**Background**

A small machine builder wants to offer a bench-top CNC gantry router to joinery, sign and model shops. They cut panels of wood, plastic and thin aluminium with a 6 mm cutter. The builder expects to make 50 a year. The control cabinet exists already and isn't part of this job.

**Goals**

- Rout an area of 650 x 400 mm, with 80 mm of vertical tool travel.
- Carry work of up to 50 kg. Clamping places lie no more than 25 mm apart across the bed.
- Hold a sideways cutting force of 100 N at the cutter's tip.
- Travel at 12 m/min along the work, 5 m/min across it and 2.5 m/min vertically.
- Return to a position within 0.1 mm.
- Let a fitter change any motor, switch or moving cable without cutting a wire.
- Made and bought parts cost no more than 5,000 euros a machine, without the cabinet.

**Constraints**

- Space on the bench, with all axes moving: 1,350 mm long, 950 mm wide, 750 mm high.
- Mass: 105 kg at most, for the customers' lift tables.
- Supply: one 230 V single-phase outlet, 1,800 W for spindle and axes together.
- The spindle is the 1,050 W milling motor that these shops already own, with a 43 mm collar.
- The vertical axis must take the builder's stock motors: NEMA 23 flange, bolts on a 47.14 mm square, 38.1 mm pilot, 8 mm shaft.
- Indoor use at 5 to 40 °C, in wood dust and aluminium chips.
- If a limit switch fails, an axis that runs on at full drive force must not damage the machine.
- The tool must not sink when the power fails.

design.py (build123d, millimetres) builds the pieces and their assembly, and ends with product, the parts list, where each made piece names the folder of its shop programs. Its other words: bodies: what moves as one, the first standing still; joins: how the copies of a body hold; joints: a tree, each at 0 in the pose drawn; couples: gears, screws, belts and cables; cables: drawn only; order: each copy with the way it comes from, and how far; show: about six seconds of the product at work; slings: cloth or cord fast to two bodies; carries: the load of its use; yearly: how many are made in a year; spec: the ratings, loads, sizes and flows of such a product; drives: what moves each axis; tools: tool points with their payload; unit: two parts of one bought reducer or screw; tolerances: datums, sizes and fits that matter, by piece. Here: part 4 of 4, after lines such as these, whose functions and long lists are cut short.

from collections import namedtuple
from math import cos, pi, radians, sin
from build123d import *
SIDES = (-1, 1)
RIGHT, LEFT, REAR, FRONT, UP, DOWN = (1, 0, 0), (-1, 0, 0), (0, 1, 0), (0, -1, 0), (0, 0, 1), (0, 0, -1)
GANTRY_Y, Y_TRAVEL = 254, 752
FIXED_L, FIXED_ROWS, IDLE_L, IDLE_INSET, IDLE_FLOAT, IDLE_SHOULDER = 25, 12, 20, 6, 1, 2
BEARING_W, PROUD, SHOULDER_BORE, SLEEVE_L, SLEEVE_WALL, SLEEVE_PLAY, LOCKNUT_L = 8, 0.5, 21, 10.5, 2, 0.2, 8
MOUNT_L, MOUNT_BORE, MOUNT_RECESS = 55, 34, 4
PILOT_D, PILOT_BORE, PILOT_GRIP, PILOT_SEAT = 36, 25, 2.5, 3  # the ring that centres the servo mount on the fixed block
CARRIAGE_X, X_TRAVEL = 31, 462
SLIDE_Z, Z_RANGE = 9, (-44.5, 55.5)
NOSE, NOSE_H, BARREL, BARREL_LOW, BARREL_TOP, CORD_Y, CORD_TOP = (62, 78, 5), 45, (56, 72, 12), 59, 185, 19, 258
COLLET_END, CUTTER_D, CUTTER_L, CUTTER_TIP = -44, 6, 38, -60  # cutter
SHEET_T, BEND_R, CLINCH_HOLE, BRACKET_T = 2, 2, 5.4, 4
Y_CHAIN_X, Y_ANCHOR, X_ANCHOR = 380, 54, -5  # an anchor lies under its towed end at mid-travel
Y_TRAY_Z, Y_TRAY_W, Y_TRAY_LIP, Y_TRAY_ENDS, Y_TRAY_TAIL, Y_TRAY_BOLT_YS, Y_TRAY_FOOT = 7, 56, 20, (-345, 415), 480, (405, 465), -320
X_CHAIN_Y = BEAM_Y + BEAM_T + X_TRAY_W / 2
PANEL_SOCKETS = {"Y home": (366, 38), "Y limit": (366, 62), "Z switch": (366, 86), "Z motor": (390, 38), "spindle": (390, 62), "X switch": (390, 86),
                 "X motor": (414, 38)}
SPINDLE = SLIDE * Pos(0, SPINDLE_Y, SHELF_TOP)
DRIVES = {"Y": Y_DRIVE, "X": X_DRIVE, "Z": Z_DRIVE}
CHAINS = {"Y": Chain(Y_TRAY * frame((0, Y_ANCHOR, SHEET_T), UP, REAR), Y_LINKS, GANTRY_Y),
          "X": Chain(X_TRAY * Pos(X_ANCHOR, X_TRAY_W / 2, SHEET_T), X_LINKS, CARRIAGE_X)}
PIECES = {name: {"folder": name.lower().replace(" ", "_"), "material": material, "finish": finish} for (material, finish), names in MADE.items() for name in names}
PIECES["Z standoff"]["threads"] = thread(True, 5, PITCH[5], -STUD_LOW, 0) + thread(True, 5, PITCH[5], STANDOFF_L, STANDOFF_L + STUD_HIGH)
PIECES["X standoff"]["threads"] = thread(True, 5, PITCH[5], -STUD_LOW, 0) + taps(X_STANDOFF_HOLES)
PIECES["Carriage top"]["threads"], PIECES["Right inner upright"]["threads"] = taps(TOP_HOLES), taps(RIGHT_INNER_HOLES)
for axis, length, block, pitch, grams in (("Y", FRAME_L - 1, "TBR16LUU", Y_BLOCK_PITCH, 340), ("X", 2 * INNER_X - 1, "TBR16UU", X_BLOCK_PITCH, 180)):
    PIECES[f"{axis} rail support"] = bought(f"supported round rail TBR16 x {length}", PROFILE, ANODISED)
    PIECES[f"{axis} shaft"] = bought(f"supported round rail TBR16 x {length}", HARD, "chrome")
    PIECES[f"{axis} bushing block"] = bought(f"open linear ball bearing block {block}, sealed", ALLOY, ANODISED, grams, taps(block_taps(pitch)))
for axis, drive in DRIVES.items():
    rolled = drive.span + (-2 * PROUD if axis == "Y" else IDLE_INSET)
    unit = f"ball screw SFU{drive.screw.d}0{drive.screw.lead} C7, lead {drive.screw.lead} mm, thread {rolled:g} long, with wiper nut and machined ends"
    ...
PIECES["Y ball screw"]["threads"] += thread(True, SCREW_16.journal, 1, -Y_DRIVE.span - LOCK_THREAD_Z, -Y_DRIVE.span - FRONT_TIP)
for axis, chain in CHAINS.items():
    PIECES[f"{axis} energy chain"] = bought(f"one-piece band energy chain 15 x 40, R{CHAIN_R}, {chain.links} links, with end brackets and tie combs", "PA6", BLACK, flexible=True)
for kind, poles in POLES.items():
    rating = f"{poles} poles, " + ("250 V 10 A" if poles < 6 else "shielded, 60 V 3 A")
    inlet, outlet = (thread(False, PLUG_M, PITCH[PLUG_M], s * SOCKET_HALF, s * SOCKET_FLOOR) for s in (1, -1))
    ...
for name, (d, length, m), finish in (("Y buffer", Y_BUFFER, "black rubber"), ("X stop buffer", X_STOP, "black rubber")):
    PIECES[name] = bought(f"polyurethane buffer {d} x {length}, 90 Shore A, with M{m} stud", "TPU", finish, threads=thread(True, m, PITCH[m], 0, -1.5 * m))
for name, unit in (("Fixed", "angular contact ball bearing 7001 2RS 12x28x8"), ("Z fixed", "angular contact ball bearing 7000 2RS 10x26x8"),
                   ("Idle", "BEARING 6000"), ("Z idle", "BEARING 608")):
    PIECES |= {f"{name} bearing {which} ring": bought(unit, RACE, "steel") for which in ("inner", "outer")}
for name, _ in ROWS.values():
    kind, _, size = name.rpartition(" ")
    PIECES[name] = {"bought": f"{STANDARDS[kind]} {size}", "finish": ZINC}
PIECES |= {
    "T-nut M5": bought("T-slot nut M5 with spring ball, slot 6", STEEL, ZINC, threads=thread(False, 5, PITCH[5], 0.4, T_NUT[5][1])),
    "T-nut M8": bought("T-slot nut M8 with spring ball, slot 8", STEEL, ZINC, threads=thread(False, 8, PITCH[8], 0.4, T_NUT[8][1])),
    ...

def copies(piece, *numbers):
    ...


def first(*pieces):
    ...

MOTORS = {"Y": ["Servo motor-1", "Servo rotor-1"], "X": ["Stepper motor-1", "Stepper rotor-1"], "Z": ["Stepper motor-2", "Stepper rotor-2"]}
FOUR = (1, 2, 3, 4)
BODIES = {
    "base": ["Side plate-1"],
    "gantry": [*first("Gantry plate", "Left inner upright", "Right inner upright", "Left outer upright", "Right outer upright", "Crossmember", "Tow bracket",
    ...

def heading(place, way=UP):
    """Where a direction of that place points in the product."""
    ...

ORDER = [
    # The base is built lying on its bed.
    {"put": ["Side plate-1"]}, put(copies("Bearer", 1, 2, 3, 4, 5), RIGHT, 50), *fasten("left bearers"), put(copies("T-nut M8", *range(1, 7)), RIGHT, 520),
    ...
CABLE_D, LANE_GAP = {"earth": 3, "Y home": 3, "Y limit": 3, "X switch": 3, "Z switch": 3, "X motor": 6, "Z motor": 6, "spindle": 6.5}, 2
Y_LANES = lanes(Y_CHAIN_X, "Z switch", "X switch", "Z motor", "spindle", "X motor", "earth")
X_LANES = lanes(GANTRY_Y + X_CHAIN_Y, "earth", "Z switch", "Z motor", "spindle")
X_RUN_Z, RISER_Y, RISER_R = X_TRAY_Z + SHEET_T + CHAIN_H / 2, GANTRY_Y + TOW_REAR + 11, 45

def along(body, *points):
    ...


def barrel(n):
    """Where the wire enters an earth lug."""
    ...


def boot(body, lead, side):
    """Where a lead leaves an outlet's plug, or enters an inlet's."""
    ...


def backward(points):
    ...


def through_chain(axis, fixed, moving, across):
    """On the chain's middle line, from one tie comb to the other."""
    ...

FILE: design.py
def y_run(lead, height):
    """Into its lane, down onto the tray, and through the Y chain."""
    x, floor = Y_LANES[lead], Y_TRAY_Z + SHEET_T + CABLE_D[lead] / 2
    return (along("base", ((x, 395, height), FRONT), ((x, 350 - height, floor), FRONT), ((x, 140, floor), FRONT))
            + through_chain("Y", "base", "gantry", Y_CHAIN_X - x))


def from_panel(lead):
    return boot("base", lead, -1) + y_run(lead, PANEL_SOCKETS[lead][1])


def x_run(lead):
    return through_chain("X", "gantry", "carriage", X_LANES[lead] - GANTRY_Y - X_CHAIN_Y)


def to_carriage(lead):
    """Through both chains; between them it climbs behind the right upright, tied to the tow bracket."""
    x, y = Y_LANES[lead], RISER_Y + 1.4 * (X_LANES[lead] - X_LANES["Z motor"])
    return (from_panel(lead) + along("gantry", ((x, RISER_Y, 165), UP), ((x, y, X_RUN_Z - RISER_R), UP), ((x - RISER_R, y, X_RUN_Z), LEFT),
                                     ((240, X_LANES[lead], X_RUN_Z), LEFT)) + x_run(lead) + boot("carriage", lead, 1))


def turned_back(lead, radius):
    """From a plug on the carriage, up and back over the bracket's flange."""
    start = boot("carriage", lead, -1)
    at = start[0][1]
    return start + along("carriage", (at + Vector(radius, 0, radius), UP), (at + Vector(0, 0, 2 * radius), LEFT))


EARTH_X, EARTH_Y = Y_LANES["earth"], X_LANES["earth"]
CABLES = {
    "Y home": [along("base", ((282, 413, 45), REAR), ((292, 423, 42), (3, 0, -2)), ((314, 423, 24), RIGHT), ((350, 423, 24), RIGHT)) + backward(boot("base", "Y home", -1))],
    "Y limit": [along("base", ((282, -375, 45), REAR), ((277, -360, 46), (-1, 3, 1)), ((277.5, -335, 62), REAR), ((277.5, 405, 62), REAR), ((277.5, 421, 47), DOWN),
                      ((300, 419, 17), RIGHT), ((352, 419, 17), RIGHT), ((366, 419, 33), UP)) + backward(boot("base", "Y limit", -1))],
    "X switch": [from_panel("X switch") + boot("gantry", "X switch", 1),
                 boot("gantry", "X switch", -1) + along("gantry", ((372, 367, 335), UP), ((345, 367, 362), LEFT), ((306, 350, 362), (-1, -1, 0)),
                                                        ((288, 332, 362), (-1, -1, 0)), ((275, 325, 362), LEFT))],
    "X motor": [from_panel("X motor") + boot("gantry", "X motor", 1),
                boot("gantry", "X motor", -1) + along("gantry", ((440, 367, 320), (2, 0, 1)), ((478, 328, 340), FRONT), ((478, 308, 340), FRONT))],
    "Z switch": [to_carriage("Z switch"),
                 turned_back("Z switch", 12) + along("carriage", ((150, 369, 442), LEFT), ((117, 340, 475), FRONT), ((117, 320, 475), FRONT), ((117, 288, 440), DOWN),
                                                     ((117, 288, 423), DOWN), ((117, 274, 410), FRONT), ((111.5, 261, 410), (-1, -1, 0)), ((106, 248, 410), FRONT))],
    "Z motor": [to_carriage("Z motor"),
                turned_back("Z motor", 20) + along("carriage", ((140, 392, 458), LEFT), ((88, 325, 520), (-1, -3, 3)), ((66, 285, 590), UP), ((63, 283, 626), UP),
                                                   ((63, 259, 648), FRONT))],
    "spindle": [to_carriage("spindle"),
                turned_back("spindle", 22) + along("carriage", ((165, 412, 465), (-5, -1, 1)), ((106, 315, 515), (-1, -3, 2)), ((88, 265, 565), (-1, -4, 3)))
                + along("slide", ((CARRIAGE_X, 177, 545), DOWN), ((SPINDLE * Pos(0, CORD_Y, CORD_TOP)).position, DOWN))],
    "earth": [along("base", ((398, 486, 62), RIGHT), (barrel(1), UP)),
              along("base", (barrel(2), DOWN), ((427, 472, 58), (-1, -4, 0))) + y_run("earth", 58)
              + along("gantry", ((EARTH_X, RISER_Y, 165), UP), ((EARTH_X, RISER_Y, 300), UP), ((352, 385, 345), (-4, -1, 0)), (barrel(3), LEFT)),
              along("gantry", (barrel(4), LEFT), ((110, EARTH_Y, X_RUN_Z), LEFT)) + x_run("earth")
              + along("carriage", ((77, EARTH_Y, 428), UP), ((77, EARTH_Y, 455), UP), ((77, 343, 470.5), FRONT), (barrel(5), FRONT))],
}

SEATS = {"Fixed block": (BEARING_W, FIXED_L - PILOT_GRIP / 2), "Z fixed block": (BEARING_W,), "Idle block": (IDLE_L / 2,), "Z idle block": (IDLE_L / 2,),
         "Front block": (BEARING_W,), "Bushing housing": (0,), "Servo mount": (PILOT_SEAT / 2, MOUNT_L - MOUNT_RECESS / 2)}  # a height within each bored seat
TOOL_POINT = (SPINDLE * Pos(0, 0, CUTTER_TIP)).position
AXES = {"Y": ("base", "gantry", [s * Y_TRAVEL / 2 - GANTRY_Y for s in SIDES]), "X": ("gantry", "carriage", [s * X_TRAVEL / 2 - CARRIAGE_X for s in SIDES]),
        "Z": ("carriage", "slide", Z_RANGE)}

product = {
    "name": "CNC gantry router",
    "yearly": 50,
    "pieces": PIECES,
    "bodies": BODIES,
    "joins": [*([f"Clinch nut-{2 * n + k}", sheet, "press"] for n, sheet in enumerate(first("Y cable tray", "X cable tray")) for k in (1, 2)),
              *([f"Dowel-{2 * n + k}", keeper, "press"] for n, keeper in enumerate(["Gantry plate-1", *copies("Nut housing", 1, 2)]) for k in (1, 2)),
              *([f"Shaft holder-{n}", f"Z shaft-{2 - n % 2}", "clamp"] for n in FOUR),
              *([f"Z buffer-{n}", f"Z shaft-{2 - n % 2}", "press"] for n in FOUR),
              *([f"{axis} coupling-1", shaft, "clamp"] for axis in DRIVES for shaft in (f"{axis} ball screw-1", MOTORS[axis][1])),
              ["Spindle clamp-1", "Spindle motor-1", "clamp"], ["Collet-1", "Cutter-1", "clamp"], ["Tray foot-1", "Y cable tray-1", "glue"]],
    "slings": [[f"{axis} energy chain-1", *AXES[axis][:2]] for axis in CHAINS],
    # Each slide runs to within 1 mm of its buffers; the controller keeps it to that range after homing.
    "joints": [*({"name": axis, "type": "slide", "on": fixed, "moves": moving, "at": DRIVES[axis].nut_at.position, "axis": heading(DRIVES[axis].at), "range": span}
                 for axis, (fixed, moving, span) in AXES.items()),
               {"name": "spindle", "type": "hinge", "on": "slide", "moves": "spindle", "at": SPINDLE.position, "axis": DOWN},
               *({"name": f"{axis} screw", "type": "hinge", "on": AXES[axis][0], "moves": f"{axis} screw", "at": d.at.position, "axis": heading(d.at)}
                 for axis, d in DRIVES.items())],
    "couples": [{"follows": f"{axis} screw", "drive": axis, "ratio": -360 / d.screw.lead, "between": first(f"{axis} ball screw", f"{axis} ball nut"), "unit": True}
                for axis, d in DRIVES.items()],
    # Thrust is 2 pi x torque x 0.9 / lead, as the drives are set: the servo is held to half its rated 1.27 N m;
    # the steppers' currents are cut until a stall gives 600 N on X and 450 N on Z, and running they give half of that.
    # Y's speed is its peak, under the whirling speed of its screw, which is fixed at both ends. Z has no brake: its weight asks 0.03 N m, less than the motor's detent torque.
    "drives": [{"joint": "Y", "by": MOTORS["Y"], "rated": 715, "peak": 715, "speed": 250},
               {"joint": "X", "by": MOTORS["X"], "rated": 300, "peak": 600, "speed": 100},
               {"joint": "Z", "by": MOTORS["Z"], "rated": 225, "peak": 450, "speed": 50},
               {"joint": "spindle", "by": first("Spindle motor", "Spindle armature"), "rated": 0.3, "peak": 0.5, "speed": 144000}],
    "tools": [{"on": "Cutter-1", "at": TOOL_POINT, "payload_kg": 0.5}],  # an allowance for the cutter; the work lies on the bed
    "carries": [{"on": copies("Bed section", 3, 4, 5, 6), "newtons": 500}],
    # Supplies, drivers, fuses, contactor and stop button stand in a cabinet of their own; the stop button drops the contactor that feeds the first three rails.
    #   230 V 5 A, spindle relay and 6.3 A fuse     -> panel socket -> both chains -> carriage socket -> spindle cord (L, N)
    #   230 V 2.8 A, 8.4 A peak, servo amplifier    -> socket on the Y motor (U, V, W, earth)
    #   48 V 7 A, two stepper drivers of 4.2 A      -> panel sockets -> chains -> gantry and carriage sockets -> X and Z motor leads (two pairs each)
    #   5 V 0.2 A, servo amplifier's encoder port   -> encoder socket on the Y motor (supply pair, data pair)
    #   24 V 0.5 A, interface board's three inputs  -> panel sockets -> Y home switch; chains, gantry and carriage sockets -> X and Z home switches (plus, minus, output)
    #   24 V, servo amplifier's forward inhibit     -> panel socket -> Y limit switch (plus, minus, output)
    #   24 V, servo amplifier's reverse inhibit     -> output of the Y home switch, beside the interface board's input; Y homes on it and the encoder's index
    #   protective earth                            -> mains socket -> wire -> socket panel -> wire in the Y chain -> gantry plate -> wire in the X chain -> cable bracket
    "cables": [{"name": f"{lead} {n}", "d": CABLE_D[lead], "finish": "green plastic" if lead == "earth" else "dark grey plastic", "through": way}
               for lead, ways in CABLES.items() for n, way in enumerate(ways, 1)],
    "order": ORDER,
    "tolerances": {name: {"general": "ISO 2768-mK", "features": [{"at": [0, 0, z], "size": "H7", "ra": 1.6} for z in zs]} for name, zs in SEATS.items()},
    "show": [{"move": {**move, "spindle": 1440 * n}, "seconds": seconds, "steady": True} for n, (move, seconds) in enumerate((
        ({"Y": -280, "X": -110, "Z": 12}, 1.2), ({"Z": -40}, 1.1), ({"Y": -130}, 0.9), ({"Y": 100, "X": 110}, 2.3), ({"Z": 0}, 0.8), ({"Y": 0, "X": 0}, 1.1)), 1)],
    "spec": {"grams": 85000,
             "volts": 230, "watts": 1800,
             "mates": [["Motor plate-1", "NEMA 23"]],
             "loads": [{"on": "Cutter-1", "newtons": 100, "way": FRONT, "at": TOOL_POINT}]},
}
